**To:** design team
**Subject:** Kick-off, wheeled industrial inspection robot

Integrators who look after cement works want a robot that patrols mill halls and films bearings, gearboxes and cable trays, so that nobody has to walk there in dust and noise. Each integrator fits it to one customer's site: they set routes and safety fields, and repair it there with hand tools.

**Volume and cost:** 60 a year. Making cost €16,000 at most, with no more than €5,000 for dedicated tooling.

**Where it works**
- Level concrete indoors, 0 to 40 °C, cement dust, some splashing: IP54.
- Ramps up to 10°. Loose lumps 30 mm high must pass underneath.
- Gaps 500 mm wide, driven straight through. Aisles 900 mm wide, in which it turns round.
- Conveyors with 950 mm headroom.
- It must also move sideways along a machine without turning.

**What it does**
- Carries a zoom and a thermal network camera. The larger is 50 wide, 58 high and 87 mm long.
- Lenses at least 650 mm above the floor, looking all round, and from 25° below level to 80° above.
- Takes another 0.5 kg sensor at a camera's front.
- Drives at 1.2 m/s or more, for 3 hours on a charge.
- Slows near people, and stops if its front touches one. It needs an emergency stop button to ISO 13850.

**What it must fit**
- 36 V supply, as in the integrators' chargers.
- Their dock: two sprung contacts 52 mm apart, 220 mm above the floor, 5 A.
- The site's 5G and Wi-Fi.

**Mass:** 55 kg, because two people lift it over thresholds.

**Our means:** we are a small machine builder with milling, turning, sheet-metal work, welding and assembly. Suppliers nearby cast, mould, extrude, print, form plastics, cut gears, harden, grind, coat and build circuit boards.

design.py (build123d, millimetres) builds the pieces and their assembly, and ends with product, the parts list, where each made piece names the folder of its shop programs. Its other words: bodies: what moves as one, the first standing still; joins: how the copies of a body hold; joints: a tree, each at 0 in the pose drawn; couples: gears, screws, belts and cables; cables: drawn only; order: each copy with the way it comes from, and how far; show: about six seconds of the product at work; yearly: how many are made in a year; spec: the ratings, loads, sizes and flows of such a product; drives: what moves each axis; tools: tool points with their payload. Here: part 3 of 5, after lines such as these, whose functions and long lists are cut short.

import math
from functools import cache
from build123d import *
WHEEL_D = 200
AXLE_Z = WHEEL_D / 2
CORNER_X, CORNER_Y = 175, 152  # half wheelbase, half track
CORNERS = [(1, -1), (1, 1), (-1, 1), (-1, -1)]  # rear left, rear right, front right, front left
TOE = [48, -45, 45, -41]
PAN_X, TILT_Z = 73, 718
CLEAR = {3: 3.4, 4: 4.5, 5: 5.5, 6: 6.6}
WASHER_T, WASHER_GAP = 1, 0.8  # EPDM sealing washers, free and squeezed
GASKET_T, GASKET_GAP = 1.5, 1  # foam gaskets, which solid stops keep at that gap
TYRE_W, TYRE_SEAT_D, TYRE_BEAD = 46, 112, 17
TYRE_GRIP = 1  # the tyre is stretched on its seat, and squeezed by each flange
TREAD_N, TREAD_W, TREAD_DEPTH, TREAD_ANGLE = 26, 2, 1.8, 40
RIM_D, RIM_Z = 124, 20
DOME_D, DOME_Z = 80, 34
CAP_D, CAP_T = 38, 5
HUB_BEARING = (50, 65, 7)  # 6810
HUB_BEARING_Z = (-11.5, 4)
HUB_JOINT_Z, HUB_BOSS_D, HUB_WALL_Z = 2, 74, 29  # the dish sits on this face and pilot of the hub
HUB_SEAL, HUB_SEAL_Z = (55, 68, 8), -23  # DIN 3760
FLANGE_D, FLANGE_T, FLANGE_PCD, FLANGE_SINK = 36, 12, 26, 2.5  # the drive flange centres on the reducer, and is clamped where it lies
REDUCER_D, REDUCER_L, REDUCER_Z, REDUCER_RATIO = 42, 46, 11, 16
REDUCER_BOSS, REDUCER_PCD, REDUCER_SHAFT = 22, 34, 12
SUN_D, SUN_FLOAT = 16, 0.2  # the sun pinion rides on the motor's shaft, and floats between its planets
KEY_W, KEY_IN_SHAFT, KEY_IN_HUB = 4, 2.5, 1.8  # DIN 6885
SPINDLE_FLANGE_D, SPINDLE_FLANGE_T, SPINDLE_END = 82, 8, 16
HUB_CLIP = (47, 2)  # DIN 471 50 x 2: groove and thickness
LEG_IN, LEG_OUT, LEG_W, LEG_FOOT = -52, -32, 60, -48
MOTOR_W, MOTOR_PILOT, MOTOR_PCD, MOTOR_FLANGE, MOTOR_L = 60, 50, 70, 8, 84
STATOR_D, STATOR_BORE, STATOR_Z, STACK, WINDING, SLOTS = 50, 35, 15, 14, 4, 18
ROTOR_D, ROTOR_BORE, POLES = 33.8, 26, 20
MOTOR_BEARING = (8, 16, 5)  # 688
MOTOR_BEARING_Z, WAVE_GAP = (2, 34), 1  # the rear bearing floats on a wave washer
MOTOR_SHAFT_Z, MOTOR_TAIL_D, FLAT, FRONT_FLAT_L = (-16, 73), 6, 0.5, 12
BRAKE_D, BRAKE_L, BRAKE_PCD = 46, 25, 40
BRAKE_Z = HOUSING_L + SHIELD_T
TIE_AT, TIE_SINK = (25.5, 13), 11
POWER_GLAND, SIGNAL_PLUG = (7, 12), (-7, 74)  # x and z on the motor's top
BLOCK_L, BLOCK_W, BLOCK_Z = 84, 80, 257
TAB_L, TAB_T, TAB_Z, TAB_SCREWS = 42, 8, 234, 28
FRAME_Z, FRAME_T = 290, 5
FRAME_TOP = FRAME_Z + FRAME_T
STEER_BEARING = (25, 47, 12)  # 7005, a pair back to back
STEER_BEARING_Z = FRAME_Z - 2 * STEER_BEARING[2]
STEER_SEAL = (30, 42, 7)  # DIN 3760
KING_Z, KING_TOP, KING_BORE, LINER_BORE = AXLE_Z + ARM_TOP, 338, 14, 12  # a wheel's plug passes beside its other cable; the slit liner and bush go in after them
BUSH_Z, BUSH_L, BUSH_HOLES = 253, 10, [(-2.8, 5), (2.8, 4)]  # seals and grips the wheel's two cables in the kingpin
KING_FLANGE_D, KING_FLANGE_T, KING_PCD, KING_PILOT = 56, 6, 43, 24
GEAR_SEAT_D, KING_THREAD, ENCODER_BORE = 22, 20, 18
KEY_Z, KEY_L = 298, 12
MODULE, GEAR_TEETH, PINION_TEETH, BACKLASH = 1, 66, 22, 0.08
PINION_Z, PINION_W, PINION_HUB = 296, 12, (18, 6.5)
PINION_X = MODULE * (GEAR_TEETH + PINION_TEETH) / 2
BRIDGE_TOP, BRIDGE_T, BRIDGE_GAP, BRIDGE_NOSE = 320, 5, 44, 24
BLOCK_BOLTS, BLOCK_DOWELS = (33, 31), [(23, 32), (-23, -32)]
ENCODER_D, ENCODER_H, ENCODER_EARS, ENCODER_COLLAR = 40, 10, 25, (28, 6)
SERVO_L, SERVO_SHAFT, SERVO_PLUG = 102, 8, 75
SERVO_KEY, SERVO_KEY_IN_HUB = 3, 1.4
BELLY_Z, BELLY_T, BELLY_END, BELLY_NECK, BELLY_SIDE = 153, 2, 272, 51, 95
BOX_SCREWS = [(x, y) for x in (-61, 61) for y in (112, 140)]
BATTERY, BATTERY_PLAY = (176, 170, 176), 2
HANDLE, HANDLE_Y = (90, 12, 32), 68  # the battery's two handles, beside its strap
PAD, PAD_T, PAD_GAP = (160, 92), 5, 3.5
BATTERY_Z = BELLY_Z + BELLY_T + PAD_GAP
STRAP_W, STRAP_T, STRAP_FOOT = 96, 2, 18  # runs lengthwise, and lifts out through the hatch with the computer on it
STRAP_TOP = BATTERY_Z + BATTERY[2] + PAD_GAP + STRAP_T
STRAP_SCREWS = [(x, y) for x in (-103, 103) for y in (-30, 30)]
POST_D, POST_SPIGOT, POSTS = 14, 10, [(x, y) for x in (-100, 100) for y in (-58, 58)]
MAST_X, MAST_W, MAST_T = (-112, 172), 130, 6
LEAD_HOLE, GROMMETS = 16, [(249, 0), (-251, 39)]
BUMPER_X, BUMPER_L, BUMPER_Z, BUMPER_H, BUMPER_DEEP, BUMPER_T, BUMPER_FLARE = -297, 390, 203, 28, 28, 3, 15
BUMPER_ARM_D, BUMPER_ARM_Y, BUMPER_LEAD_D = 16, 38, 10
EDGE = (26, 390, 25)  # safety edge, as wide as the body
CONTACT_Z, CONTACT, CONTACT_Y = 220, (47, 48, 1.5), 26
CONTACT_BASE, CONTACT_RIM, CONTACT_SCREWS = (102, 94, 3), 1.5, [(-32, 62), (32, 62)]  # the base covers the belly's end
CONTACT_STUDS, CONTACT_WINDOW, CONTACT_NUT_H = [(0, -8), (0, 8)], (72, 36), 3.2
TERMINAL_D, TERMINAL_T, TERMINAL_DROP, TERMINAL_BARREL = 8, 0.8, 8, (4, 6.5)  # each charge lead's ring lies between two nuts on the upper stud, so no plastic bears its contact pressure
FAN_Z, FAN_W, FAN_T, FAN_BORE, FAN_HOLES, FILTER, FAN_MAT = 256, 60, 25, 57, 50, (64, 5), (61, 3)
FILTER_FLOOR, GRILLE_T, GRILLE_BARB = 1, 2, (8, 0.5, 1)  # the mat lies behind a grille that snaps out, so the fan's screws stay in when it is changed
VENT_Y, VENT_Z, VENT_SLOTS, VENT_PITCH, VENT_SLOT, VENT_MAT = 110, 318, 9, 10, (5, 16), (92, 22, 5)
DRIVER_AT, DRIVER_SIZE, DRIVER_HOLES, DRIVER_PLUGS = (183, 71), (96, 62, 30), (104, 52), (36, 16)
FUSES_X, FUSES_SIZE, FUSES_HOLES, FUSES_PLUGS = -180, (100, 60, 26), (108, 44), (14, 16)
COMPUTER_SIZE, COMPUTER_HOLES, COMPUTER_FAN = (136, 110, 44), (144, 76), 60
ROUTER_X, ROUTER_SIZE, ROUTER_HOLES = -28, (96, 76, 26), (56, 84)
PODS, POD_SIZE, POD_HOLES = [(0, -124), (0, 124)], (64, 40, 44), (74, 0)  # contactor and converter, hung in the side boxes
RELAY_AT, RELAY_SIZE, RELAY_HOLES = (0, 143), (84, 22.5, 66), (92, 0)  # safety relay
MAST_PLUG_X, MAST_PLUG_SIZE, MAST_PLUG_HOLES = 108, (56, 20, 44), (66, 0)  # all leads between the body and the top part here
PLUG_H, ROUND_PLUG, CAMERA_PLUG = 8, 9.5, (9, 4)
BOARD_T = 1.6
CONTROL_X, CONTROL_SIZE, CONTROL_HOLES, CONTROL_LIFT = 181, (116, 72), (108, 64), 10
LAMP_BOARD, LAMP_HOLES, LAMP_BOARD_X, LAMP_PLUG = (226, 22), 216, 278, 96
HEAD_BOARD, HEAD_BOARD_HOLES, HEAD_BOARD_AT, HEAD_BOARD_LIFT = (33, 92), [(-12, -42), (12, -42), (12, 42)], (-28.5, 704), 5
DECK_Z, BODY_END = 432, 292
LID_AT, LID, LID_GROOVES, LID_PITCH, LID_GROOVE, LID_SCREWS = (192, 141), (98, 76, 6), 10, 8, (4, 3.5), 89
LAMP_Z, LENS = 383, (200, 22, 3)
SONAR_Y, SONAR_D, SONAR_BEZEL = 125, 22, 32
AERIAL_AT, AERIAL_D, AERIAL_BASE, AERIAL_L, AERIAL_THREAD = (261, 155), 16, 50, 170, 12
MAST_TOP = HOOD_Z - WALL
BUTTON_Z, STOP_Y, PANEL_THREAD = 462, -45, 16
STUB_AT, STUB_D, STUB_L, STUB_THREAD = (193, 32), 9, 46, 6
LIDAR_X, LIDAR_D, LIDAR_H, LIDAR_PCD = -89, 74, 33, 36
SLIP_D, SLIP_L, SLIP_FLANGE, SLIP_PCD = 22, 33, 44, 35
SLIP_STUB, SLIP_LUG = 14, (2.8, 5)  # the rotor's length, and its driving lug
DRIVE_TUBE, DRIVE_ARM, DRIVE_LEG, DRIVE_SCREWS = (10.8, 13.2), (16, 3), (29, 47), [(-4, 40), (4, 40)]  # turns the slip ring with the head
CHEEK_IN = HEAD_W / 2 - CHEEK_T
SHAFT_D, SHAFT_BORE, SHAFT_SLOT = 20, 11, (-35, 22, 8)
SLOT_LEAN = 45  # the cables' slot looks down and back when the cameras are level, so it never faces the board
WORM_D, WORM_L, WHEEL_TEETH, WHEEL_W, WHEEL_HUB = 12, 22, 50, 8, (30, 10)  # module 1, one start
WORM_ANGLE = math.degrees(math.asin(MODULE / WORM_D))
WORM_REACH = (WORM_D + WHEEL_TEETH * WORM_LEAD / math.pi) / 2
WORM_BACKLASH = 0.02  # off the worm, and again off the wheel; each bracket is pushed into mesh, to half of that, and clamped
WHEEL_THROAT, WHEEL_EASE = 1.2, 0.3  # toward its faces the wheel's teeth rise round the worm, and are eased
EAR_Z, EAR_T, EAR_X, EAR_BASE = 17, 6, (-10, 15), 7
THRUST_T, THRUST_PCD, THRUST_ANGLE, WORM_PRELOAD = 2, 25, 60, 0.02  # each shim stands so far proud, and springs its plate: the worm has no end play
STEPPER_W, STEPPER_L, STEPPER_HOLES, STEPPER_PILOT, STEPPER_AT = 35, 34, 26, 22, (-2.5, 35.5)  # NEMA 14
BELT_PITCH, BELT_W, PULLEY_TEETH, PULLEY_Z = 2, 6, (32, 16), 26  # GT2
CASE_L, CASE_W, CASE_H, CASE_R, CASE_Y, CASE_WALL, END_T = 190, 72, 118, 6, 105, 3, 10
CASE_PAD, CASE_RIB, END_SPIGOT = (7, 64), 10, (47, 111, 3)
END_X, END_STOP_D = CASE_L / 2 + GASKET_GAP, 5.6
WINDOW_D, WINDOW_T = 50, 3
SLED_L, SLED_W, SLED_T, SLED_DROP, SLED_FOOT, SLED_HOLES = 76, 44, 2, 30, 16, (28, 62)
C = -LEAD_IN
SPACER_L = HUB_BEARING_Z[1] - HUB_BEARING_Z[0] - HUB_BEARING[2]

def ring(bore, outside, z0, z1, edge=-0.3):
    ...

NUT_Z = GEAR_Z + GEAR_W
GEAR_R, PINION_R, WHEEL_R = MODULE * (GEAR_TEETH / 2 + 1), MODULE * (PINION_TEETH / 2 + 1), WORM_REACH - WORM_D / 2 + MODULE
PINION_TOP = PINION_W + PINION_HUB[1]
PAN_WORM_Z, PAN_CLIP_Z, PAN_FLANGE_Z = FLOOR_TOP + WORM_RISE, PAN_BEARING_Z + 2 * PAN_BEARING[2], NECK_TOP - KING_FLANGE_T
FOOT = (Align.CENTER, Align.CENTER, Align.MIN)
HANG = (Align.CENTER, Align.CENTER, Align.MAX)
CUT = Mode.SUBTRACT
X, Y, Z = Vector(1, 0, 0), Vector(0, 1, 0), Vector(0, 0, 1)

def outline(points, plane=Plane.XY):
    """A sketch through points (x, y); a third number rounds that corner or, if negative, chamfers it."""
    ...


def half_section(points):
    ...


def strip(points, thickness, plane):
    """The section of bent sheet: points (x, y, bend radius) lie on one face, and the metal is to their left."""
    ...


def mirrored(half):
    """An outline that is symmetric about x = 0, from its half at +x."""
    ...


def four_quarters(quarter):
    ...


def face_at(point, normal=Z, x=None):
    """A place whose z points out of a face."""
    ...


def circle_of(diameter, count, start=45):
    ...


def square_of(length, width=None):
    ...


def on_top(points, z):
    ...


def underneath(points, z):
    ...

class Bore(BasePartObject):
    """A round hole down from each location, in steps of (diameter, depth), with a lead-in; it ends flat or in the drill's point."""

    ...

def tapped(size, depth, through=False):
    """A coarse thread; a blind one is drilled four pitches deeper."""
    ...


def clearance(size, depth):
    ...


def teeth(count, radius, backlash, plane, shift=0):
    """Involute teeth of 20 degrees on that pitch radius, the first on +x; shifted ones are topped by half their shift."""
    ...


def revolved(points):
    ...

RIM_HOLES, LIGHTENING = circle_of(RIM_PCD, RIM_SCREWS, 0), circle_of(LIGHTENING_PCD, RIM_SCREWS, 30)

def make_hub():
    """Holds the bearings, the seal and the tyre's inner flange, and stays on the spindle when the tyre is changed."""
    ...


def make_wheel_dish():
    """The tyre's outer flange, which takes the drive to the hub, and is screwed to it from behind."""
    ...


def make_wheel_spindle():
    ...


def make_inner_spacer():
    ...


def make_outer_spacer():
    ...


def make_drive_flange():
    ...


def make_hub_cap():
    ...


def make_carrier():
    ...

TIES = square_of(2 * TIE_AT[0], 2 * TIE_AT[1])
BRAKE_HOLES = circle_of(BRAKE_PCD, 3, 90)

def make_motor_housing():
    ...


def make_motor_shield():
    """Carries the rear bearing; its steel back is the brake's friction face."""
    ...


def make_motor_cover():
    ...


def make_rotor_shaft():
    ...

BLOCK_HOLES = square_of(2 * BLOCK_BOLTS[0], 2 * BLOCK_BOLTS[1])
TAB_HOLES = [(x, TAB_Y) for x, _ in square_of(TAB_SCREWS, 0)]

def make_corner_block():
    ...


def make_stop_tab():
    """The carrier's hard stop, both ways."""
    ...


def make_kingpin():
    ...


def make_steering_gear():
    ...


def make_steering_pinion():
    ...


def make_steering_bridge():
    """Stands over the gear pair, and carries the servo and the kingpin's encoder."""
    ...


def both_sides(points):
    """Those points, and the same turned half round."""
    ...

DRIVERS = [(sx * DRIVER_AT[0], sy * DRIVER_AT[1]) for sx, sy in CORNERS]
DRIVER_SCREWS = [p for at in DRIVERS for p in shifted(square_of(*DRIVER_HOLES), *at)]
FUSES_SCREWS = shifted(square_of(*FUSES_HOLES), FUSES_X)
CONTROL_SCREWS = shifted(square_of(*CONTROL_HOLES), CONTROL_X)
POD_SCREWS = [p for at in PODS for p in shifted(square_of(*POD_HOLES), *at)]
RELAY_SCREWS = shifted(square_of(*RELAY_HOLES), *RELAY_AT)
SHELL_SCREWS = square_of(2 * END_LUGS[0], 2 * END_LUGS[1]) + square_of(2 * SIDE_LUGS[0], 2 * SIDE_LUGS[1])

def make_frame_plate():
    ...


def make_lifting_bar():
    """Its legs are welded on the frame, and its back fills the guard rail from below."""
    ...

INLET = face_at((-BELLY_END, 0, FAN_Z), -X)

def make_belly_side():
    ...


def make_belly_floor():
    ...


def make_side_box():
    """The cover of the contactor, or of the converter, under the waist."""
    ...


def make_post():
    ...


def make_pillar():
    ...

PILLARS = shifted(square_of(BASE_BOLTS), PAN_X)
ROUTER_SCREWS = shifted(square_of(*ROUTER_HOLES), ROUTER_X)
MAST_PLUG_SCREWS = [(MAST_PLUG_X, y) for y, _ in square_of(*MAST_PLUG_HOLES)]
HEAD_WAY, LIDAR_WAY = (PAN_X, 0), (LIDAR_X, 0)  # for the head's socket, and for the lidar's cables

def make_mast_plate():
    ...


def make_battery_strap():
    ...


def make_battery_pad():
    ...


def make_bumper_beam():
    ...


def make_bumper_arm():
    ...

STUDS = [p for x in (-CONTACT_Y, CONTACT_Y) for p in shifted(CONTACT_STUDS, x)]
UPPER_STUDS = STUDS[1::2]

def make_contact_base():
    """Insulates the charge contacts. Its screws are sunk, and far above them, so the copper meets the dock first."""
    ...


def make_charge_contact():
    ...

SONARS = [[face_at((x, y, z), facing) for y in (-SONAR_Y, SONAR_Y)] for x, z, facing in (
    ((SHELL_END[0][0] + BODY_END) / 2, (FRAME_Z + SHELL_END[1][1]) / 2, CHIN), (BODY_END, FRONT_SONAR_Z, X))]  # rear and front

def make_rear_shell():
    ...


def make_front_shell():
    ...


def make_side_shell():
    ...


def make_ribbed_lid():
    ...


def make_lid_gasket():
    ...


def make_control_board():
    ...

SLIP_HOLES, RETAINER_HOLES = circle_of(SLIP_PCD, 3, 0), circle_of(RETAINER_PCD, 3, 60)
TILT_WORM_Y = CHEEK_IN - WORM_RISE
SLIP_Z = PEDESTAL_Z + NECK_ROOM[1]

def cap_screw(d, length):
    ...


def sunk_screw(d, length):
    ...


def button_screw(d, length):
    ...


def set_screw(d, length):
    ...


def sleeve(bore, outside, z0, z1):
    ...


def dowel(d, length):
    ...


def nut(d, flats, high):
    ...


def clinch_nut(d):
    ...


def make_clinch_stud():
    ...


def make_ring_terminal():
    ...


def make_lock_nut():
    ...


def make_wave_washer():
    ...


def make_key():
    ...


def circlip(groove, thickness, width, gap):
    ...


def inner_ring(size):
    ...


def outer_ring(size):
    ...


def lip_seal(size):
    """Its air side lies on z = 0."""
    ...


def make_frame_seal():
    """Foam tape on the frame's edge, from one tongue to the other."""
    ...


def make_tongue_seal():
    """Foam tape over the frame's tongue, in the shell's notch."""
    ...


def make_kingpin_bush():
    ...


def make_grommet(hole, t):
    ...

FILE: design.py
# ---------------------------------------------------------------- bought: wheel and its drive
def tyre_section(by):
    half = [(TYRE_SEAT_D / 2 - TYRE_GRIP, TYRE_BEAD + TYRE_GRIP), (RIM_D / 2 + 0.3, TYRE_BEAD + TYRE_GRIP), (RIM_D / 2 + 0.3, RIM_Z - 0.5), (78, TYRE_W / 2 - by, 30), (92 - by, TYRE_W / 2 - 2.5 - by, 9 - by)]
    crown = WHEEL_D / 2 - by
    with BuildSketch(Plane.XZ) as section:
        add(outline([(r, -z, *c) for r, z, *c in half] + [(crown - 4, by - 13), (crown - 4, 13 - by)] + half[::-1]))
        with BuildLine():
            ThreePointArc((crown - 4, by - 13), (crown, 0), (crown - 4, 13 - by))
            Line((crown - 4, 13 - by), (crown - 4, by - 13))
        make_face()
    return section.sketch


def make_tyre():
    with BuildPart() as tyre:
        revolve(tyre_section(0), Axis.Z)
        for side in (-1, 1):  # a herringbone of grooves, which lean with the shoulders
            groove = Pos(WHEEL_D / 2 - 2.2, 0, side * 8) * Rot(0, -side * 20, 0) * Rot(side * TREAD_ANGLE, 0, 0)
            edge = Pos(WHEEL_D / 2 - 8, 0, side * 18) * Rot(0, -side * 55, 0) * Rot(-side * TREAD_ANGLE, 0, 0)
            for place, length, phase in ((groove, 19, 0), (edge, 11, 0.45)):
                with Locations([Rot(0, 0, 360 * (k + phase + (side > 0) / 2) / TREAD_N) * place for k in range(TREAD_N)]):
                    Box(2 * TREAD_DEPTH, TREAD_W, length, mode=CUT)
    return tyre.part


REDUCER_BACK = REDUCER_Z - REDUCER_L


def gear_face(part_top, down):
    """The four M4 holes that the wheel's reducer and the steering servo share."""
    with Locations([face_at((x, y, part_top), Z * -down) for x, y in circle_of(REDUCER_PCD, 4)]):
        Bore((4, 8), lead=0)


def make_reducer_housing():
    r = REDUCER_D / 2
    with BuildPart() as housing:
        revolve(half_section([(SUN_D / 2 + SUN_FLOAT, REDUCER_BACK), (r, REDUCER_BACK, C), (r, REDUCER_Z, C), (REDUCER_BOSS / 2, REDUCER_Z), (REDUCER_BOSS / 2, REDUCER_Z + 3, C),
                              (REDUCER_SHAFT / 2 + 0.05, REDUCER_Z + 3), (REDUCER_SHAFT / 2 + 0.05, REDUCER_Z - 10), (r - 4, REDUCER_Z - 10), (r - 4, REDUCER_BACK + 4), (SUN_D / 2 + SUN_FLOAT, REDUCER_BACK + 4)]), Axis.Z)
        gear_face(REDUCER_Z, -1)
    return housing.part


def make_reducer_output():
    with BuildPart() as output:
        revolve(half_section([(4, REDUCER_BACK + 7), (16.5, REDUCER_BACK + 7), (16.5, REDUCER_Z - 10.05), (REDUCER_SHAFT / 2, REDUCER_Z - 10.05),
                              (REDUCER_SHAFT / 2, HUB_WALL_Z - 1, C), (0, HUB_WALL_Z - 1), (0, REDUCER_BACK + 19), (4, REDUCER_BACK + 19)]), Axis.Z)
        with Locations((0, 0, HUB_WALL_Z - 2)):  # its key
            Box(REDUCER_SHAFT / 2 + KEY_W - KEY_IN_SHAFT, KEY_W, FLANGE_T - 2, align=(Align.MIN, Align.CENTER, Align.MAX))
    return output.part


def d_bore(d, z0, z1, flat_at=1):
    with BuildSketch(Plane.XY.offset(z0)) as bore:
        Circle(d / 2 + 0.015)
        with Locations((flat_at * (d / 2 - FLAT + 1.015), 0)):
            Rectangle(2, d, mode=CUT)
    return extrude(bore.sketch, amount=z1 - z0, mode=Mode.PRIVATE)


def make_reducer_input():
    mouth = LEG_IN - MOTOR_SHAFT_Z[0] - 11
    with BuildPart() as hub:
        revolve(half_section([(0, mouth), (SUN_D / 2, mouth, C), (SUN_D / 2, REDUCER_BACK + 4.05), (10, REDUCER_BACK + 4.05), (10, REDUCER_BACK + 6.9), (3.5, REDUCER_BACK + 6.9),
                              (3.5, REDUCER_BACK + 18), (0, REDUCER_BACK + 18)]), Axis.Z)
        add(d_bore(MOTOR_BEARING[0], mouth, mouth + FRONT_FLAT_L, -1), mode=CUT)
    return hub.part


def make_stator():
    with BuildPart() as stack:
        with BuildSketch(Plane.XY.offset(STATOR_Z)):
            Circle(STATOR_D / 2)
            Circle(STATOR_D / 2 - 1.8, mode=CUT)
            with PolarLocations(STATOR_BORE / 2, SLOTS):
                Rectangle(6.2, 2.6, align=(Align.MIN, Align.CENTER))
        extrude(amount=STACK)
    return stack.part


def make_windings():
    with BuildPart() as windings:
        with Locations((0, 0, STATOR_Z + STACK / 2)):
            with PolarLocations(STATOR_BORE / 2 + 2.9, SLOTS):
                Box(4.6, 6.6, STACK + 2 * WINDING)
                Box(4.6, 2.6, STACK, mode=CUT)
    return windings.part


def make_hall_board():
    with BuildPart() as board:
        with BuildSketch(Plane.XY.offset(STATOR_Z - WINDING)):
            Circle(STATOR_D / 2 - 2.3)
            Circle(STATOR_BORE / 2, mode=CUT)
        extrude(amount=-1)
        with Locations((0, 0, STATOR_Z - WINDING - 1)):
            with PolarLocations(STATOR_BORE / 2 + 2, 3, start_angle=66, angular_range=72):
                Box(3, 4, 1.4, align=HANG)
    return board.part


def make_rotor():
    with BuildPart() as rotor:
        with BuildSketch(Plane.XY.offset(STATOR_Z)):
            Circle(ROTOR_D / 2)
            Circle(ROTOR_BORE / 2, mode=CUT)
            with PolarLocations(ROTOR_D / 2, POLES):
                Rectangle(3, 0.8, mode=CUT)
        extrude(amount=STACK)
    return rotor.part


def make_brake():
    with BuildPart() as brake:
        revolve(half_section([(6, BRAKE_Z + 4.1), (BRAKE_D / 2, BRAKE_Z + 4.1), (BRAKE_D / 2, BRAKE_Z + 6.5), (21, BRAKE_Z + 6.5), (21, BRAKE_Z + 7), (BRAKE_D / 2, BRAKE_Z + 7),
                              (BRAKE_D / 2, BRAKE_Z + BRAKE_L, C), (6, BRAKE_Z + BRAKE_L)]), Axis.Z)
        with Locations(on_top(BRAKE_HOLES, BRAKE_Z)):
            Cylinder(2.5, 5, align=FOOT)
            Cylinder(1.6, BRAKE_L, align=FOOT, mode=CUT)
    return brake.part


def make_brake_disc():
    with BuildPart() as disc:
        revolve(half_section([(0, BRAKE_Z + 0.05), (17, BRAKE_Z + 0.05), (17, BRAKE_Z + 4.05), (5.25, BRAKE_Z + 4.05), (5.25, BRAKE_Z + 8), (0, BRAKE_Z + 8)]), Axis.Z)
        add(d_bore(MOTOR_TAIL_D, BRAKE_Z, BRAKE_Z + 8), mode=CUT)
    return disc.part


ENCODER_Z = BRAKE_Z + BRAKE_L


def make_motor_encoder():
    with BuildPart() as encoder:
        revolve(half_section([(6.5, ENCODER_Z), (BRAKE_D / 2, ENCODER_Z), (BRAKE_D / 2, ENCODER_Z + 2), (14, ENCODER_Z + 2), (14, ENCODER_Z + 11, -1), (0, ENCODER_Z + 11),
                              (0, ENCODER_Z + 8), (6.5, ENCODER_Z + 8)]), Axis.Z)
        with Locations(on_top(BRAKE_HOLES, ENCODER_Z)):
            Cylinder(1.6, 2, align=FOOT, mode=CUT)
    return encoder.part


def make_encoder_magnet():
    with BuildPart() as magnet:
        with Locations((0, 0, ENCODER_Z + 0.5)):
            Cylinder(5.5, 6.5, align=FOOT)
        add(d_bore(MOTOR_TAIL_D, ENCODER_Z, MOTOR_SHAFT_Z[1]), mode=CUT)
    return magnet.part


def make_motor_gland():
    with BuildPart() as gland:
        Cylinder(4, 4, align=HANG)
        with BuildSketch():
            RegularPolygon(5.5, 6, major_radius=False)
        extrude(amount=3)
        Cylinder(4.8, 13, align=FOOT)
    return gland.part


def make_signal_plug():
    with BuildPart() as plug:
        Cylinder(4, 4, align=HANG)
        Cylinder(5.5, 13, align=FOOT)
        with Locations(face_at((0, 0, PLUG_H), X)):
            Cylinder(4.2, 17, align=FOOT)
    return plug.part

# ---------------------------------------------------------------- bought: steering
def make_steering_servo():
    r = REDUCER_D / 2
    with BuildPart() as servo:  # two-stage gearbox, motor and encoder cap, from the bottom up
        revolve(half_section([(SERVO_SHAFT / 2 + 0.05, -2), (REDUCER_BOSS / 2, -2, -0.3), (REDUCER_BOSS / 2, 0), (r, 0, C), (r, 38), (r - 1, 38), (r - 1, 40), (r, 40), (r, 89),
                              (r - 1.5, 89), (r - 1.5, SERVO_L, -2), (0, SERVO_L), (0, 14), (SERVO_SHAFT / 2 + 0.05, 14)]), Axis.Z)
        gear_face(0, 1)
        with Locations(face_at((0, 2 - r, SERVO_PLUG), -Y)):
            Box(14, 12, PLUG_H + 2, align=FOOT)
    return servo.part


def make_servo_shaft():
    low = PINION_Z + 1 - BRIDGE_TOP
    with BuildPart() as shaft:
        revolve(half_section([(0, low), (SERVO_SHAFT / 2, low, C), (SERVO_SHAFT / 2, 13.9), (0, 13.9)]), Axis.Z)
        with Locations((0, 0, low + 1)):  # its key
            Box(SERVO_SHAFT / 2 + SERVO_KEY_IN_HUB - 0.2, SERVO_KEY, 14, align=(Align.MIN, Align.CENTER, Align.MIN))
    return shaft.part


def make_ring_encoder():
    with BuildPart() as encoder:
        with BuildSketch():
            SlotOverall(2 * ENCODER_EARS + 8, 8, rotation=90)
            with Locations((0, -ENCODER_EARS), (0, ENCODER_EARS)):
                Circle(1.6, mode=CUT)
        extrude(amount=2)
        Cylinder(ENCODER_D / 2, ENCODER_H, align=FOOT)
        with Locations(face_at((1 - ENCODER_D / 2, 0, ENCODER_H / 2), -X)):
            Box(9, 6, 4, align=FOOT)
        Cylinder(ENCODER_BORE / 2 + 3.1, ENCODER_H, align=FOOT, mode=CUT)
    return encoder.part


ENCODER_SET = face_at((ENCODER_COLLAR[0] / 2, 0, ENCODER_H + 0.5 + ENCODER_COLLAR[1] / 2), X)


def make_encoder_ring():
    bore, collar, top = ENCODER_BORE / 2 + 0.02, ENCODER_COLLAR[0] / 2, ENCODER_H + 0.5
    with BuildPart() as hub:
        revolve(half_section([(bore, 0.5), (bore + 3, 0.5), (bore + 3, top), (collar, top), (collar, top + ENCODER_COLLAR[1]), (bore, top + ENCODER_COLLAR[1])]), Axis.Z)
        with Locations(ENCODER_SET):
            Bore((3, collar), lead=0)
    return hub.part


# ---------------------------------------------------------------- bought: electrics
def housed(size, holes, plugs, ribs=0, round_plugs=False):
    """A unit in its case on a flange 2 thick, with its plugs on top."""
    with BuildPart() as unit:
        with BuildSketch():
            RectangleRounded(max(size[0], holes[0] + 8), max(size[1], holes[1] + 8), 2)
            with Locations(square_of(*holes)):
                Circle(CLEAR[4] / 2, mode=CUT)
        extrude(amount=2)
        with BuildSketch():
            RectangleRounded(size[0], size[1], 1.5)
        extrude(amount=size[2])
        if ribs:
            with Locations((0, 0, size[2])):
                with GridLocations(0, 8, 1, ribs):
                    Box(size[0], 4, 8, align=HANG, mode=CUT)
        for x, y in plugs:
            with Locations((x, y, size[2])):
                if round_plugs:
                    Cylinder(ROUND_PLUG / 2, PLUG_H, align=FOOT)
                else:
                    Box(12, 10, PLUG_H, align=FOOT)
    return unit.part


FUSE_WAYS = {name: (FUSES_PLUGS[0] * (i - 3), y) for y, row in (
    (-FUSES_PLUGS[1], ("driver 4", "contactor in", "contactor out", "driver 1", "battery plus", "battery minus", "computer")),
    (FUSES_PLUGS[1], ("fan", "driver 3", "converter", "driver 2", "control", "mast"))) for i, name in enumerate(row)}
COMPUTER_PLUGS = {"supply": (-50, -49), "control": (50, 49), "mast": (24, 49)}
RELAY_PLUGS = {"bumper": (-30, 0), "mast": (0, 0), "control": (30, 0)}
ROUTER_PLUGS = {"lidar": (-32, 0), "supply": (-6, -24), "computer": (-6, 24), "zoom": (32, -16), "head": (32, 0), "thermal": (32, 16)}
ROUTER_COAX = (-27, -9, 9, 27)
BATTERY_PLUGS = {"power": (-68, -HANDLE_Y), "data": (68, -HANDLE_Y), "charge": (68, HANDLE_Y)}


def make_driver():
    return housed(DRIVER_SIZE, DRIVER_HOLES, [(i * DRIVER_PLUGS[0], j * DRIVER_PLUGS[1]) for i in (-1, 0, 1) for j in (-1, 1)], 3, round_plugs=True)


def make_fuse_block():
    return housed(FUSES_SIZE, FUSES_HOLES, FUSE_WAYS.values())


def make_computer():
    with BuildPart() as computer:
        add(housed(COMPUTER_SIZE, COMPUTER_HOLES, COMPUTER_PLUGS.values(), 11))
        with Locations((0, 0, COMPUTER_SIZE[2])):  # its fan lies sunk in the fins
            Cylinder(COMPUTER_FAN / 2, 8, align=HANG, mode=CUT)
            Cylinder(COMPUTER_FAN / 5, 8, align=HANG)
            with PolarLocations(COMPUTER_FAN / 3, 7):
                Box(COMPUTER_FAN / 3 - 2, 1.5, 8, align=HANG)
    return computer.part


def make_safety_relay():
    return housed(RELAY_SIZE, RELAY_HOLES, RELAY_PLUGS.values())


def make_mast_connector():
    """Socket and latched plug, with the seam between them."""
    length, width, height = MAST_PLUG_SIZE
    with BuildPart() as connector:
        add(housed(MAST_PLUG_SIZE, MAST_PLUG_HOLES, []))
        with Locations((0, 0, height / 2 + 2)):
            Box(length, width, 1, mode=CUT)
            Box(length - 3, width - 3, 1)
    return connector.part


def make_fan():
    """Its inlet lies on z = 0; its wheel is drawn as one with its frame."""
    with BuildPart() as fan:
        with BuildSketch():
            RectangleRounded(FAN_W, FAN_W, 4)
            Circle(FAN_BORE / 2, mode=CUT)
            Circle(FAN_W / 4)
        extrude(amount=-FAN_T)
        with Locations((0, 0, -FAN_T)):
            with PolarLocations(FAN_W * 3 / 8 - 1, 4):
                Box(FAN_W / 4 + 2, 3, 3, align=FOOT)
        with Locations((0, 0, -FAN_T / 2 + 2)):
            with PolarLocations(FAN_W / 3, 7):
                Box(FAN_W / 4, 1.2, FAN_T - 7, rotation=(35, 0, 0))
        with Locations(square_of(FAN_HOLES)):
            Bore((4, 8), lead=0)
    return fan.part


def filter_slots():
    with BuildSketch() as slots:
        with GridLocations(0, 7, 1, 7):
            Rectangle(FAN_W, 5)
        Circle(FAN_BORE / 2, mode=Mode.INTERSECT)
    return slots.sketch


def make_fan_filter():
    with BuildPart() as guard:
        with BuildSketch():
            RectangleRounded(FILTER[0], FILTER[0], 4)
            with Locations(square_of(FAN_HOLES)):
                Circle(CLEAR[4] / 2, mode=CUT)
        extrude(amount=FILTER[1])
        extrude(filter_slots(), amount=FILTER_FLOOR, mode=CUT)
        with Locations((0, 0, FILTER_FLOOR)):
            Cylinder(FAN_MAT[0] / 2, FILTER[1], align=FOOT, mode=CUT)
        with Locations((0, 0, FILTER[1] - GRILLE_T)):  # windows for the grille's barbs
            Box(GRILLE_BARB[0] + 0.5, FILTER[0], GRILLE_BARB[2] + 0.2, align=FOOT, mode=CUT)
    return guard.part


def make_fan_grille():
    (width, catch, high), r, z = GRILLE_BARB, FAN_MAT[0] / 2, FILTER[1] - GRILLE_T
    with BuildPart() as grille:
        with Locations((0, 0, z)):
            Cylinder(r, GRILLE_T, align=FOOT)
        extrude(outline(mirrored([(r - catch, z), (r + catch, z + high)]), Plane.YZ), amount=width / 2, both=True)
        extrude(filter_slots(), amount=FILTER[1], mode=CUT)
    return grille.part


def make_fan_mat():
    with BuildPart() as mat:
        Cylinder(FAN_MAT[0] / 2, FAN_MAT[1], align=FOOT)
    return mat.part


def make_filter_mat():
    with BuildPart() as mat:
        Box(*VENT_MAT, align=HANG)
    return mat.part


def make_router():
    with BuildPart() as router:
        add(housed(ROUTER_SIZE, ROUTER_HOLES, [(x, -y) for x, y in ROUTER_PLUGS.values()]))
        with Locations([face_at((ROUTER_SIZE[0] / 2, y, ROUTER_SIZE[2] / 2), X) for y in ROUTER_COAX]):
            Cylinder(4, PLUG_H, align=FOOT)
    return router.part


def make_pod(round_body):
    with BuildPart() as pod:
        add(housed(POD_SIZE if not round_body else (*POD_SIZE[:2], 14), POD_HOLES, [], 0 if round_body else 4))
        if round_body:
            Cylinder(POD_SIZE[1] / 2 - 1, POD_SIZE[2], align=FOOT)
        Cylinder(LEAD_HOLE / 2 - 0.5, FRAME_T + PLUG_H, align=HANG)
    return pod.part


def make_battery():
    with BuildPart() as battery:
        with BuildSketch():
            RectangleRounded(BATTERY[0], BATTERY[1], 6)
        extrude(amount=BATTERY[2])
        with Locations(on_top(BATTERY_PLUGS.values(), BATTERY[2])):
            Box(22, 14, PLUG_H, align=FOOT)
        bow = mirrored([(HANDLE[0] / 2, BATTERY[2]), (HANDLE[0] / 2, BATTERY[2] + HANDLE[2], 10)])
        for y in (-HANDLE_Y, HANDLE_Y):
            extrude(strip(bow, 4, Plane.XZ.offset(y)), amount=HANDLE[1] / 2, both=True)
    return battery.part


def make_safety_edge():
    deep, length, high = EDGE
    with BuildPart() as edge:
        extrude(outline([(0, -high / 2), (0, high / 2), (-deep, high / 2, 3), (-deep, -high / 2, 3)], Plane.XZ), amount=length / 2, both=True)
        with Locations([face_at((0, y, 2), X) for y in (-BUMPER_ARM_Y, BUMPER_ARM_Y)]):
            Bore((13, 5), lead=0)
    return edge.part


def make_aerial_base():
    return revolved([(0, -12), (AERIAL_THREAD / 2, -12, C), (AERIAL_THREAD / 2, 0), (8, 0), (8, 3, -1), (5.5, 3), (5.5, 12), (7.5, 14), (7.5, 24), (6.5, 25), (6.5, 29),
                     (AERIAL_D / 2 - 0.5, 30), (AERIAL_D / 2 - 0.5, AERIAL_BASE), (0, AERIAL_BASE)])


def make_aerial_tube():
    return revolved([(0, AERIAL_BASE), (AERIAL_D / 2, AERIAL_BASE, C), (AERIAL_D / 2, AERIAL_L - 12), (0, AERIAL_L - 12)])


def make_aerial_cap():
    return revolved([(0, AERIAL_L - 12), (AERIAL_D / 2 + 1, AERIAL_L - 12), (AERIAL_D / 2 + 1, AERIAL_L, 1), (0, AERIAL_L)])


def make_stub_aerial():
    return revolved([(0, -10), (STUB_THREAD / 2, -10, -0.3), (STUB_THREAD / 2, 0), (STUB_D / 2 + 0.5, 0), (STUB_D / 2, 12), (STUB_D / 2 - 0.5, STUB_L, 1.5), (0, STUB_L)])


SONAR_L, BUTTON_L, STOP_L = 24, 30, 28


def make_sonar():
    r = SONAR_BEZEL / 2
    return revolved([(0, -SONAR_L), (SONAR_D / 2, -SONAR_L, -1), (SONAR_D / 2, 0), (r, 0), (r - 1.5, 3.5), (r - 4, 3.5), (r - 5, 1), (8.5, 1), (8, 6, 1), (0, 6)])


def make_power_button():
    return revolved([(0, -BUTTON_L), (6, -BUTTON_L), (6, -20), (PANEL_THREAD / 2, -20), (PANEL_THREAD / 2, 0), (9.5, 0), (9.5, 1.8, -0.8), (7, 1.8), (7, 1.2), (0, 1.2)])


def make_button_lens():
    return revolved([(0, 1.2), (6.8, 1.2), (6.8, 2.2, C), (0, 2.2)])


SOCKET_L, SOCKET_FACE, HEAD_PLUG = 15, 4, (18, 22)


def make_service_socket():
    """With its screw cap."""
    return revolved([(0, -SOCKET_L), (PANEL_THREAD / 2, -SOCKET_L, C), (PANEL_THREAD / 2, 0), (10, 0), (10, SOCKET_FACE, C), (8, SOCKET_FACE), (8, 7, 1), (0, 7)])


def make_head_socket():
    return revolved([(0, -SOCKET_L), (PANEL_THREAD / 2, -SOCKET_L, C), (PANEL_THREAD / 2, 0), (10, 0), (10, SOCKET_FACE, C), (6, SOCKET_FACE), (6, -5), (0, -5)])


def make_head_plug():
    reach, high = HEAD_PLUG
    with BuildPart() as plug:
        revolve(half_section([(0, -4), (6, -4, C), (6, SOCKET_FACE), (7.5, SOCKET_FACE), (7.5, high + 6, 3), (0, high + 6)]), Axis.Z)
        with Locations(face_at((0, 0, high), -X)):
            Cylinder(4.5, reach, align=FOOT)
    return plug.part


def make_stop_body():
    return revolved([(0, -STOP_L), (7.5, -STOP_L), (7.5, -10), (PANEL_THREAD / 2, -10), (PANEL_THREAD / 2, 0), (10, 0), (10, 5, C), (0, 5)])


def make_stop_head():
    return revolved([(0, 5), (6, 5), (6, 10), (12, 11), (12, 17, 3), (0, 18)])


def make_lidar():
    r = LIDAR_D / 2
    with BuildPart() as lidar:
        revolve(half_section([(0, 0), (r, 0, C), (r, 6), (r - 0.8, 6), (r - 0.8, LIDAR_H, 1), (0, LIDAR_H)]), Axis.Z)
        with Locations(underneath(circle_of(LIDAR_PCD, 3, 0), 0)):
            Bore((3, 6), lead=0)
    return lidar.part


# ---------------------------------------------------------------- bought: head
def make_slip_ring():
    with BuildPart() as body:
        revolve(half_section([(0, -SLIP_L), (SLIP_D / 2, -SLIP_L, -1), (SLIP_D / 2, -2.5), (SLIP_FLANGE / 2, -2.5), (SLIP_FLANGE / 2, 0), (4.55, 0), (4.55, 4 - SLIP_L), (0, 4 - SLIP_L)]), Axis.Z)
        with Locations(SLIP_HOLES):
            clearance(3, 2.5)
    return body.part


def make_slip_rotor():
    with BuildPart() as rotor:
        revolve(half_section([(0, 4.1 - SLIP_L), (4.5, 4.1 - SLIP_L), (4.5, SLIP_STUB, C), (0, SLIP_STUB)]), Axis.Z)
        with Locations((0, 0, SLIP_STUB - 1)):
            Box(DRIVE_TUBE[1] / 2, *SLIP_LUG, align=(Align.MIN, Align.CENTER, Align.MAX))
    return rotor.part


WHEEL_SET = face_at((WHEEL_HUB[0] / 2, 0, -(WHEEL_W + WHEEL_HUB[1]) / 2), X)


def make_worm_wheel():
    """Throated, so that the worm bears on a line."""
    radius, back = WHEEL_R - MODULE, -WHEEL_W / 2 - WHEEL_HUB[1]
    twist = math.degrees(WHEEL_W / 2 * math.tan(math.radians(WORM_ANGLE)) / radius)
    with BuildPart() as wheel:
        loft([teeth(WHEEL_TEETH, radius, WORM_BACKLASH + abs(s) * WHEEL_EASE, Plane.XY.offset(s * WHEEL_W / 2).rotated((0, 0, s * twist)), abs(s) * WHEEL_THROAT) for s in (-1, 0, 1)])
        revolve(half_section([(0, back), (WHEEL_HUB[0] / 2, back, C), (WHEEL_HUB[0] / 2, -WHEEL_W / 2), (0, -WHEEL_W / 2)]), Axis.Z)
        with Locations(Pos(0, 0, WHEEL_W / 2), face_at((0, 0, back), -Z)):
            Bore((SHAFT_D, WHEEL_W + 2))
        with Locations(WHEEL_SET):
            tapped(5, WHEEL_HUB[0] / 2, through=True)
    return wheel.part


STEPPER_PLUG = (-STEPPER_W / 2 - 3, -11, -STEPPER_L - 3)


def make_stepper():
    with BuildPart() as motor:
        extrude(outline(four_quarters([(STEPPER_W / 2, STEPPER_W / 2, -3)])), amount=STEPPER_L + 9, dir=-Z)  # with its encoder
        with Locations((0, 0, -STEPPER_L)):
            Box(STEPPER_W, STEPPER_W, 0.6, mode=CUT)
            Box(STEPPER_W - 4, STEPPER_W - 4, 0.6)
        Cylinder(STEPPER_PILOT / 2, 2, align=FOOT)
        with Locations(STEPPER_PLUG):
            Box(3, 7, 5, align=(Align.MIN, Align.CENTER, Align.CENTER))
        with Locations((0, 0, 2)):
            Bore((5.1, STEPPER_L - 2), lead=0)
        with Locations(square_of(STEPPER_HOLES)):
            Bore((3, 4.5), lead=0)
    return motor.part


def make_stepper_shaft():
    return revolved([(0, 4.1 - STEPPER_L), (2.5, 4.1 - STEPPER_L), (2.5, 22, -0.3), (0, 22)])


def pulley_radius(count):
    return count * BELT_PITCH / (2 * math.pi) - 0.254


def make_pulley(count):
    r, flange = pulley_radius(count), max(pulley_radius(count) + 1.6, 6.5)
    with BuildPart() as pulley:
        revolve(half_section([(2.5, 0), (flange, 0), (flange, 1), (r, 1), (r, BELT_W + 2), (flange, BELT_W + 2), (flange, BELT_W + 3), (2.5, BELT_W + 3)]), Axis.Z)
        revolve(half_section(ring(5, 13, BELT_W + 3, 15, 0)), Axis.Z)
        with Locations((0, 0, 1)):
            with PolarLocations(r, count):
                Box(1.5, 1.1, BELT_W + 1, align=FOOT, mode=CUT)
        with Locations(face_at((-6.5, 0, 12), -X)):
            Bore((3, 6), lead=0)
    return pulley.part


def make_belt():
    span = math.hypot(*STEPPER_AT)
    with BuildPart() as belt:
        with BuildSketch(Plane.XY.rotated((0, 0, math.degrees(math.atan2(STEPPER_AT[1], STEPPER_AT[0]))))):
            for grow, mode in ((0.7, Mode.ADD), (0, CUT)):
                a, b = (pulley_radius(count) + grow for count in PULLEY_TEETH)
                s = (a - b) / span
                c = math.sqrt(1 - s * s)
                with BuildLine():
                    ThreePointArc((a * s, a * c), (-a, 0), (a * s, -a * c))
                    Line((a * s, -a * c), (span + b * s, -b * c))
                    ThreePointArc((span + b * s, -b * c), (span + b, 0), (span + b * s, b * c))
                    Line((span + b * s, b * c), (a * s, a * c))
                make_face(mode=mode)
        extrude(amount=BELT_W)
    return belt.part


CAMERA_BACK = -84


def make_camera(width, barrel):
    """In the window end's frame, standing on the sled."""
    with BuildPart() as camera:
        with Locations((0, -SLED_DROP, CAMERA_BACK)):
            Box(width, SLED_DROP + width / 2 + 3, 62, align=(Align.CENTER, Align.MIN, Align.MIN))
        revolve(half_section([(0, CAMERA_BACK), (barrel / 2, CAMERA_BACK), (barrel / 2, -12), (barrel / 2 + 1.5, -12), (barrel / 2 + 1.5, 3), (barrel / 2 - 1, 3), (barrel / 2 - 2, 0), (0, 2)]), Axis.Z)
        with Locations((0, 0, CAMERA_BACK)):
            Box(*CAMERA_PLUG, 5, align=HANG)  # passes the tilt shaft and its slot
        with Locations([face_at((0, -SLED_DROP, -END_SPIGOT[2] - h), -Y) for h in SLED_HOLES]):
            Bore((3, 6), lead=0)
    return camera.part


def make_outlet_plug():
    with BuildPart() as plug:
        Cylinder(4, 8, align=HANG)
        with BuildSketch():
            RegularPolygon(5.5, 6, major_radius=False)
        extrude(amount=3)
    return plug.part


def make_window():
    return revolved([(0, 0), (WINDOW_D / 2, 0, -0.2), (WINDOW_D / 2, WINDOW_T, -0.2), (0, WINDOW_T)])


# ---------------------------------------------------------------- places
AXES = [Pos(sx * CORNER_X, sy * CORNER_Y) for sx, sy in CORNERS]
HEADINGS = [90 * sy + toe for (sx, sy), toe in zip(CORNERS, TOE)]
STEERS = [axis * Rot(0, 0, heading) for axis, heading in zip(AXES, HEADINGS)]
WHEELS = [steer * face_at((0, 0, AXLE_Z), X) for steer in STEERS]
MOTORS = [wheel * Pos(0, 0, LEG_IN) * Rot(0, 180, 0) for wheel in WHEELS]
BLOCKS = [axis * Rot(0, 0, 90 - 90 * sy) for axis, (sx, sy) in zip(AXES, CORNERS)]
BRIDGES = [axis * Rot(0, 0, 90 - 90 * sx) for axis, (sx, sy) in zip(AXES, CORNERS)]
SERVOS = [Pos(sx * PINION_X, 0, BRIDGE_TOP) * block for block, (sx, sy) in zip(BLOCKS, CORNERS)]
TOOTH = 360 / PINION_TEETH
PINIONS = [bridge * Pos(PINION_X, 0, PINION_Z) * Rot(0, 0, (TOOTH - GEAR_TEETH / PINION_TEETH * (heading - 90 + 90 * sx)) % TOOTH - TOOTH / 2)
           for bridge, heading, (sx, sy) in zip(BRIDGES, HEADINGS, CORNERS)]
BOTH = [Location(), Rot(0, 0, 180)]  # rear and front, or right and left
OVER = Rot(180, 0, 0)
ON_WASHER, ON_GASKET, GASKET = Pos(0, 0, WASHER_GAP), Pos(0, 0, GASKET_GAP), Pos(0, 0, GASKET_GAP - GASKET_T)
CONTACTS = face_at((BELLY_END, 0, CONTACT_Z), X)
LAMPS = [end * face_at((LAMP_BOARD_X, 0, LAMP_Z), X) for end in BOTH]
LIDS = [Pos(sx * LID_AT[0], sy * LID_AT[1], DECK_Z) for sx, sy in CORNERS]
AERIALS = on_top([(AERIAL_AT[0], -AERIAL_AT[1]), AERIAL_AT], DECK_Z)
ROUTER = Pos(ROUTER_X, 0, MAST_TOP - MAST_T) * OVER
HEAD = Pos(PAN_X, 0, 0)
HEAD_SOCKET = Pos(*HEAD_WAY, MAST_TOP)
MAST_PLUG = Pos(MAST_PLUG_X, 0, MAST_TOP - MAST_T) * Rot(0, 0, 90) * OVER
SONAR_PLACES = [end * place for end, pair in zip(BOTH, SONARS) for place in pair]
SLIP = HEAD * Pos(0, 0, SLIP_Z)
SLOT_WAY = (-Z).rotate(Axis.Y, -SLOT_LEAN)
BRACKETS = [HEAD * face_at((WORM_REACH, 0, PAN_WORM_Z), -Y, X), HEAD * face_at((-WORM_REACH, TILT_WORM_Y, TILT_Z), Z, -X)]  # pan, tilt
WORMS = [BRACKETS[0], BRACKETS[1] * Rot(0, 0, WHEEL_TEETH * SLOT_LEAN % 360)]
STEPPERS = [bracket * Pos(*STEPPER_AT, EAR_Z) for bracket in BRACKETS]
PULLEYS = [[bracket * Pos(*at, PULLEY_Z) for bracket in BRACKETS] for at in ((0, 0), STEPPER_AT)]
WORM_WHEELS = [HEAD * face_at((0, 0, PAN_WORM_Z), Z, Y), HEAD * face_at((0, TILT_WORM_Y, TILT_Z), -Y, SLOT_WAY)]
CHEEKS = [HEAD * face_at((0, s * CHEEK_IN, TILT_Z), Y * s, X) for s in (-1, 1)]
COUPLINGS = [HEAD * face_at((0, s * (CASE_Y - CASE_W / 2), TILT_Z), Y * s, SLOT_WAY) for s in (-1, 1)]
CASES = [HEAD * face_at((0, s * CASE_Y, TILT_Z), -X, Y * s) for s in (-1, 1)]
WINDOW_ENDS = [HEAD * face_at((-END_X, s * CASE_Y, TILT_Z), -X, -Y) for s in (-1, 1)]
REAR_ENDS = [HEAD * face_at((END_X, s * CASE_Y, TILT_Z), X, Y) for s in (-1, 1)]
HEAD_BOARD_PLACE = HEAD * face_at((HEAD_BOARD_AT[0], HEAD_BOARD_LIFT - CHEEK_IN, HEAD_BOARD_AT[1]), Y, -X)
ENDWAYS = [Location(), OVER]
THRUSTS = [Rot(0, 0, THRUST_ANGLE) * end * Pos(0, 0, EAR_Z + EAR_T) for end in ENDWAYS]


def copies(piece, places, *within):
    """The piece at each place, and there at each further place within it."""
    for more in within:
        places = [place * inner for place in places for inner in (more if isinstance(more, list) else [more])]
    return [place * piece for place in places]


def up(*heights):
    return [Pos(0, 0, z) for z in heights]


if __name__ == "__main__":
    assembly = Compound(children=[
        Location() * make_frame_plate(),  # Frame plate-1
        *copies(make_frame_seal(), BOTH),  # Frame seal
        *copies(make_tongue_seal(), BOTH),  # Tongue seal
        *copies(make_belly_side(), BOTH),  # Belly side
        Location() * make_belly_floor(),  # Belly floor-1
        *copies(make_post(), on_top(POSTS, FRAME_TOP)),  # Post
        *copies(make_lifting_bar(), BOTH),  # Lifting bar
        *copies(make_bumper_arm(), [face_at((-BELLY_END, y, BUMPER_Z), -X) for y in (-BUMPER_ARM_Y, BUMPER_ARM_Y)]),  # Bumper arm
        Location() * make_bumper_beam(),  # Bumper beam-1
        *copies(button_screw(6, 10), [face_at((BUMPER_X, y, BUMPER_Z), -X) for y in (-BUMPER_ARM_Y, BUMPER_ARM_Y)]),  # Bumper screw
        Pos(BUMPER_X, 0, BUMPER_Z - 2) * make_safety_edge(),  # Safety edge-1
        CONTACTS * make_contact_base(),  # Contact base-1
        *copies(make_charge_contact(), [CONTACTS], on_top(square_of(2 * CONTACT_Y, 0), CONTACT_BASE[2])),  # Charge contact
        *copies(make_clinch_stud(), [CONTACTS], underneath(STUDS, CONTACT_BASE[2] + CONTACT[2])),  # Contact stud
        *copies(nut(4, 7, CONTACT_NUT_H), [CONTACTS], underneath(STUDS, 0)),  # Contact nut
        *copies(make_ring_terminal(), [CONTACTS], underneath(UPPER_STUDS, -CONTACT_NUT_H)),  # Ring terminal
        *copies(nut(4, 7, 2), [CONTACTS], underneath(UPPER_STUDS, -CONTACT_NUT_H - TERMINAL_T)),  # Terminal nut
        *copies(clinch_nut(3), [CONTACTS], underneath(CONTACT_SCREWS, -BELLY_T)),  # Belly nut
        *copies(sunk_screw(3, 8), [CONTACTS], on_top(CONTACT_SCREWS, CONTACT_BASE[2])),  # Contact screw
        INLET * Pos(0, 0, -BELLY_T) * make_fan(),  # Fan-1
        INLET * make_fan_filter(),  # Fan filter-1
        INLET * Pos(0, 0, FILTER_FLOOR) * make_fan_mat(),  # Fan mat-1
        INLET * make_fan_grille(),  # Fan grille-1
        *copies(button_screw(4, 12), [INLET], on_top(square_of(FAN_HOLES), FILTER[1])),  # Fan screw
        Pos(*PODS[0], FRAME_Z) * OVER * make_pod(True),  # Contactor-1
        Pos(*PODS[1], FRAME_Z) * OVER * make_pod(False),  # Converter-1
        *copies(button_screw(4, 6), underneath(POD_SCREWS, FRAME_Z - 2)),  # Pod screw
        *copies(make_side_box(), BOTH),  # Side box
        *copies(button_screw(4, 6), underneath(both_sides(BOX_SCREWS), FRAME_Z - BELLY_T)),  # Box screw
        *copies(make_grommet(LEAD_HOLE, FRAME_T), on_top(GROMMETS, FRAME_Z)),  # Grommet
        face_at((BELLY_T - BELLY_END, 0, BUMPER_Z + 3), -X) * make_grommet(BUMPER_LEAD_D, BELLY_T),  # Nose grommet-1
        *copies(make_battery_pad(), up(BATTERY_Z - PAD_GAP, STRAP_TOP - STRAP_T - PAD_T)),  # Battery pad
        Pos(0, 0, BATTERY_Z) * make_battery(),  # Battery-1
        Location() * make_battery_strap(),  # Battery strap-1
        *copies(clinch_nut(4), underneath(square_of(*COMPUTER_HOLES), STRAP_TOP - STRAP_T)),  # Strap nut
        *copies(button_screw(4, 6), on_top(STRAP_SCREWS, FRAME_TOP + STRAP_T)),  # Strap screw
        Pos(0, 0, STRAP_TOP) * make_computer(),  # Computer-1
        *copies(button_screw(4, 6), on_top(square_of(*COMPUTER_HOLES), STRAP_TOP + 2)),  # Computer screw
        *copies(make_driver(), on_top(DRIVERS, FRAME_TOP)),  # Driver
        Pos(FUSES_X, 0, FRAME_TOP) * make_fuse_block(),  # Fuse block-1
        Pos(*RELAY_AT, FRAME_TOP) * make_safety_relay(),  # Safety relay-1
        *copies(button_screw(4, 6), on_top(DRIVER_SCREWS + FUSES_SCREWS + RELAY_SCREWS, FRAME_TOP + 2)),  # Unit screw
        *copies(sleeve(3.2, 6, 0, CONTROL_LIFT), on_top(CONTROL_SCREWS, FRAME_TOP)),  # Control spacer
        Pos(CONTROL_X, 0, FRAME_TOP + CONTROL_LIFT) * make_control_board(),  # Control board-1
        *copies(cap_screw(3, 16), on_top(CONTROL_SCREWS, FRAME_TOP + CONTROL_LIFT + BOARD_T)),  # Control screw
        Location() * make_mast_plate(),  # Mast plate-1
        *copies(sunk_screw(4, 16), on_top(POSTS, MAST_TOP)),  # Post screw
        Pos(*LIDAR_WAY, MAST_TOP - MAST_T) * make_grommet(LEAD_HOLE, MAST_T),  # Mast grommet-1
        *copies(make_pillar(), on_top(PILLARS, MAST_TOP)),  # Pillar
        *copies(cap_screw(6, 16), underneath(PILLARS, MAST_TOP - MAST_T)),  # Pillar screw
        ROUTER * make_router(),  # Router-1
        *copies(button_screw(4, 6), underneath(ROUTER_SCREWS, MAST_TOP - MAST_T - 2)),  # Router screw
        MAST_PLUG * make_mast_connector(),  # Mast connector-1
        *copies(button_screw(4, 6), underneath(MAST_PLUG_SCREWS, MAST_TOP - MAST_T - 2)),  # Connector screw
        HEAD_SOCKET * make_head_socket(),  # Head socket-1
        HEAD_SOCKET * make_head_plug(),  # Head plug-1

        *copies(make_corner_block(), BLOCKS),  # Corner block
        *copies(make_stop_tab(), BLOCKS),  # Stop tab
        *copies(button_screw(4, 35), BLOCKS, underneath(TAB_HOLES, TAB_Z)),  # Tab screw
        *copies(lip_seal(STEER_SEAL), AXES, up(BLOCK_Z + 1.5)),  # Kingpin seal
        *copies(outer_ring(STEER_BEARING), AXES, up(STEER_BEARING_Z, STEER_BEARING_Z + STEER_BEARING[2])),  # Kingpin bearing outer
        *copies(inner_ring(STEER_BEARING), AXES, up(STEER_BEARING_Z, STEER_BEARING_Z + STEER_BEARING[2])),  # Kingpin bearing inner
        *copies(dowel(5, 20), BLOCKS, on_top(BLOCK_DOWELS, FRAME_Z - 9)),  # Block dowel
        *copies(make_kingpin(), STEERS),  # Kingpin
        *copies(make_kingpin_bush(), STEERS, up(BUSH_Z)),  # Kingpin bush
        *copies(sleeve(LINER_BORE, KING_BORE + 0.1, BUSH_Z + BUSH_L, KING_TOP), STEERS),  # Kingpin liner
        *copies(dowel(4, 10), STEERS, Pos(0, KING_PCD / 2, KING_Z - 6)),  # Kingpin dowel
        *copies(sunk_screw(5, 16), STEERS, on_top(circle_of(KING_PCD, 4), KING_Z + KING_FLANGE_T)),  # Kingpin screw

        *copies(make_key(), STEERS, Pos(GEAR_SEAT_D / 2 - KEY_IN_SHAFT, 0, KEY_Z)),  # Gear key
        *copies(make_steering_gear(), STEERS),  # Steering gear
        *copies(make_lock_nut(), STEERS, up(NUT_Z)),  # Lock nut
        *copies(make_steering_bridge(), BRIDGES),  # Steering bridge
        *copies(cap_screw(6, 45), BRIDGES, on_top(BLOCK_HOLES, BRIDGE_TOP)),  # Bridge screw
        *copies(make_steering_servo(), SERVOS),  # Steering servo
        *copies(make_servo_shaft(), PINIONS, up(BRIDGE_TOP - PINION_Z)),  # Servo shaft
        *copies(sunk_screw(4, 12), SERVOS, underneath(circle_of(REDUCER_PCD, 4), -BRIDGE_T)),  # Servo screw
        *copies(make_steering_pinion(), PINIONS),  # Steering pinion
        *copies(set_screw(4, 5), PINIONS, face_at((-SERVO_SHAFT / 2 - 5, 0, PINION_TOP - PINION_HUB[1] / 2), -X)),  # Pinion screw
        *copies(make_ring_encoder(), BRIDGES, up(BRIDGE_TOP)),  # Steering encoder
        *copies(make_encoder_ring(), BLOCKS, Pos(0, 0, BRIDGE_TOP) * Rot(0, 0, -90)),  # Steering encoder ring
        *copies(set_screw(3, 5), BLOCKS, Pos(0, 0, BRIDGE_TOP) * Rot(0, 0, -90), ENCODER_SET),  # Encoder set screw
        *copies(cap_screw(3, 6), BRIDGES, on_top([(0, -ENCODER_EARS), (0, ENCODER_EARS)], BRIDGE_TOP + 2)),  # Encoder screw
        *copies(make_carrier(), WHEELS),  # Carrier

        *copies(make_wheel_spindle(), WHEELS),  # Wheel spindle
        *copies(make_reducer_housing(), WHEELS),  # Reducer housing
        *copies(make_reducer_input(), WHEELS),  # Reducer input
        *copies(make_reducer_output(), WHEELS),  # Reducer output
        *copies(sunk_screw(4, 12), WHEELS, on_top(circle_of(REDUCER_PCD, 4), SPINDLE_END)),  # Reducer screw
        *copies(make_hub(), WHEELS),  # Hub
        *copies(lip_seal(HUB_SEAL), WHEELS, up(HUB_SEAL_Z)),  # Hub seal
        *copies(outer_ring(HUB_BEARING), WHEELS, up(*HUB_BEARING_Z)),  # Hub bearing outer
        *copies(inner_ring(HUB_BEARING), WHEELS, up(*HUB_BEARING_Z)),  # Hub bearing inner
        *copies(make_inner_spacer(), WHEELS, up(HUB_BEARING_Z[1] - SPACER_L)),  # Inner spacer
        *copies(make_outer_spacer(), WHEELS, up(HUB_BEARING_Z[1] - SPACER_L)),  # Outer spacer
        *copies(circlip(*HUB_CLIP, 4.5, 4), WHEELS, up(REDUCER_Z)),  # Hub circlip
        *copies(make_wheel_dish(), WHEELS),  # Wheel dish
        *copies(make_tyre(), WHEELS),  # Tyre
        *copies(make_drive_flange(), WHEELS),  # Drive flange
        *copies(button_screw(4, 12), WHEELS, on_top(circle_of(FLANGE_PCD, 4), DOME_Z - FLANGE_SINK)),  # Flange screw
        *copies(sunk_screw(4, 30), WHEELS, underneath(RIM_HOLES, -RIM_Z)),  # Rim screw
        *copies(make_hub_cap(), WHEELS, up(DOME_Z)),  # Hub cap
        *copies(sunk_screw(4, 10), WHEELS, up(DOME_Z + CAP_T)),  # Cap screw

        *copies(make_motor_housing(), MOTORS),  # Motor housing
        *copies(outer_ring(MOTOR_BEARING), MOTORS, up(*MOTOR_BEARING_Z)),  # Motor bearing outer
        *copies(inner_ring(MOTOR_BEARING), MOTORS, up(*MOTOR_BEARING_Z)),  # Motor bearing inner
        *copies(make_stator(), MOTORS),  # Stator
        *copies(make_windings(), MOTORS),  # Windings
        *copies(make_hall_board(), MOTORS),  # Hall board
        *copies(make_rotor_shaft(), MOTORS),  # Rotor shaft
        *copies(make_rotor(), MOTORS),  # Rotor
        *copies(make_wave_washer(), MOTORS, up(MOTOR_BEARING_Z[1] + MOTOR_BEARING[2])),  # Wave washer
        *copies(make_motor_shield(), MOTORS),  # Motor shield
        *copies(make_brake(), MOTORS),  # Brake
        *copies(make_brake_disc(), MOTORS),  # Brake disc
        *copies(make_encoder_magnet(), MOTORS),  # Encoder magnet
        *copies(make_motor_encoder(), MOTORS),  # Motor encoder
        *copies(cap_screw(3, 35), MOTORS, on_top(BRAKE_HOLES, ENCODER_Z + 2)),  # Brake screw
        *copies(make_motor_cover(), MOTORS),  # Motor cover
        *copies(cap_screw(3, 45), MOTORS, on_top(TIES, MOTOR_L - TIE_SINK)),  # Tie screw
        *copies(make_motor_gland(), MOTORS, face_at((POWER_GLAND[0], MOTOR_W / 2, POWER_GLAND[1]), Y)),  # Motor gland
        *copies(make_signal_plug(), MOTORS, face_at((SIGNAL_PLUG[0], MOTOR_W / 2, SIGNAL_PLUG[1]), Y, -Z)),  # Signal plug
        *copies(cap_screw(5, 35), MOTORS, on_top(circle_of(MOTOR_PCD, 4), MOTOR_FLANGE)),  # Motor screw

        Location() * make_rear_shell(),  # Rear shell-1
        BOTH[1] * make_front_shell(),  # Front shell-1
        *copies(make_side_shell(), BOTH),  # Side shell
        *copies(sleeve(4, 5, -6, 0), underneath(SHELL_SCREWS, FRAME_TOP)),  # Shell insert
        *copies(cap_screw(4, 12), underneath(SHELL_SCREWS, FRAME_Z)),  # Shell screw
        *copies(sleeve(3, 4, -4, 0), LIDS, on_top(square_of(LID_SCREWS, 0), GASKET_GAP)),  # Lid insert
        *copies(make_lid_gasket(), LIDS, GASKET),  # Lid gasket
        *copies(make_ribbed_lid(), LIDS, ON_GASKET),  # Ribbed lid
        *copies(sunk_screw(3, 10), LIDS, ON_GASKET, on_top(square_of(LID_SCREWS, 0), LID[2])),  # Lid screw
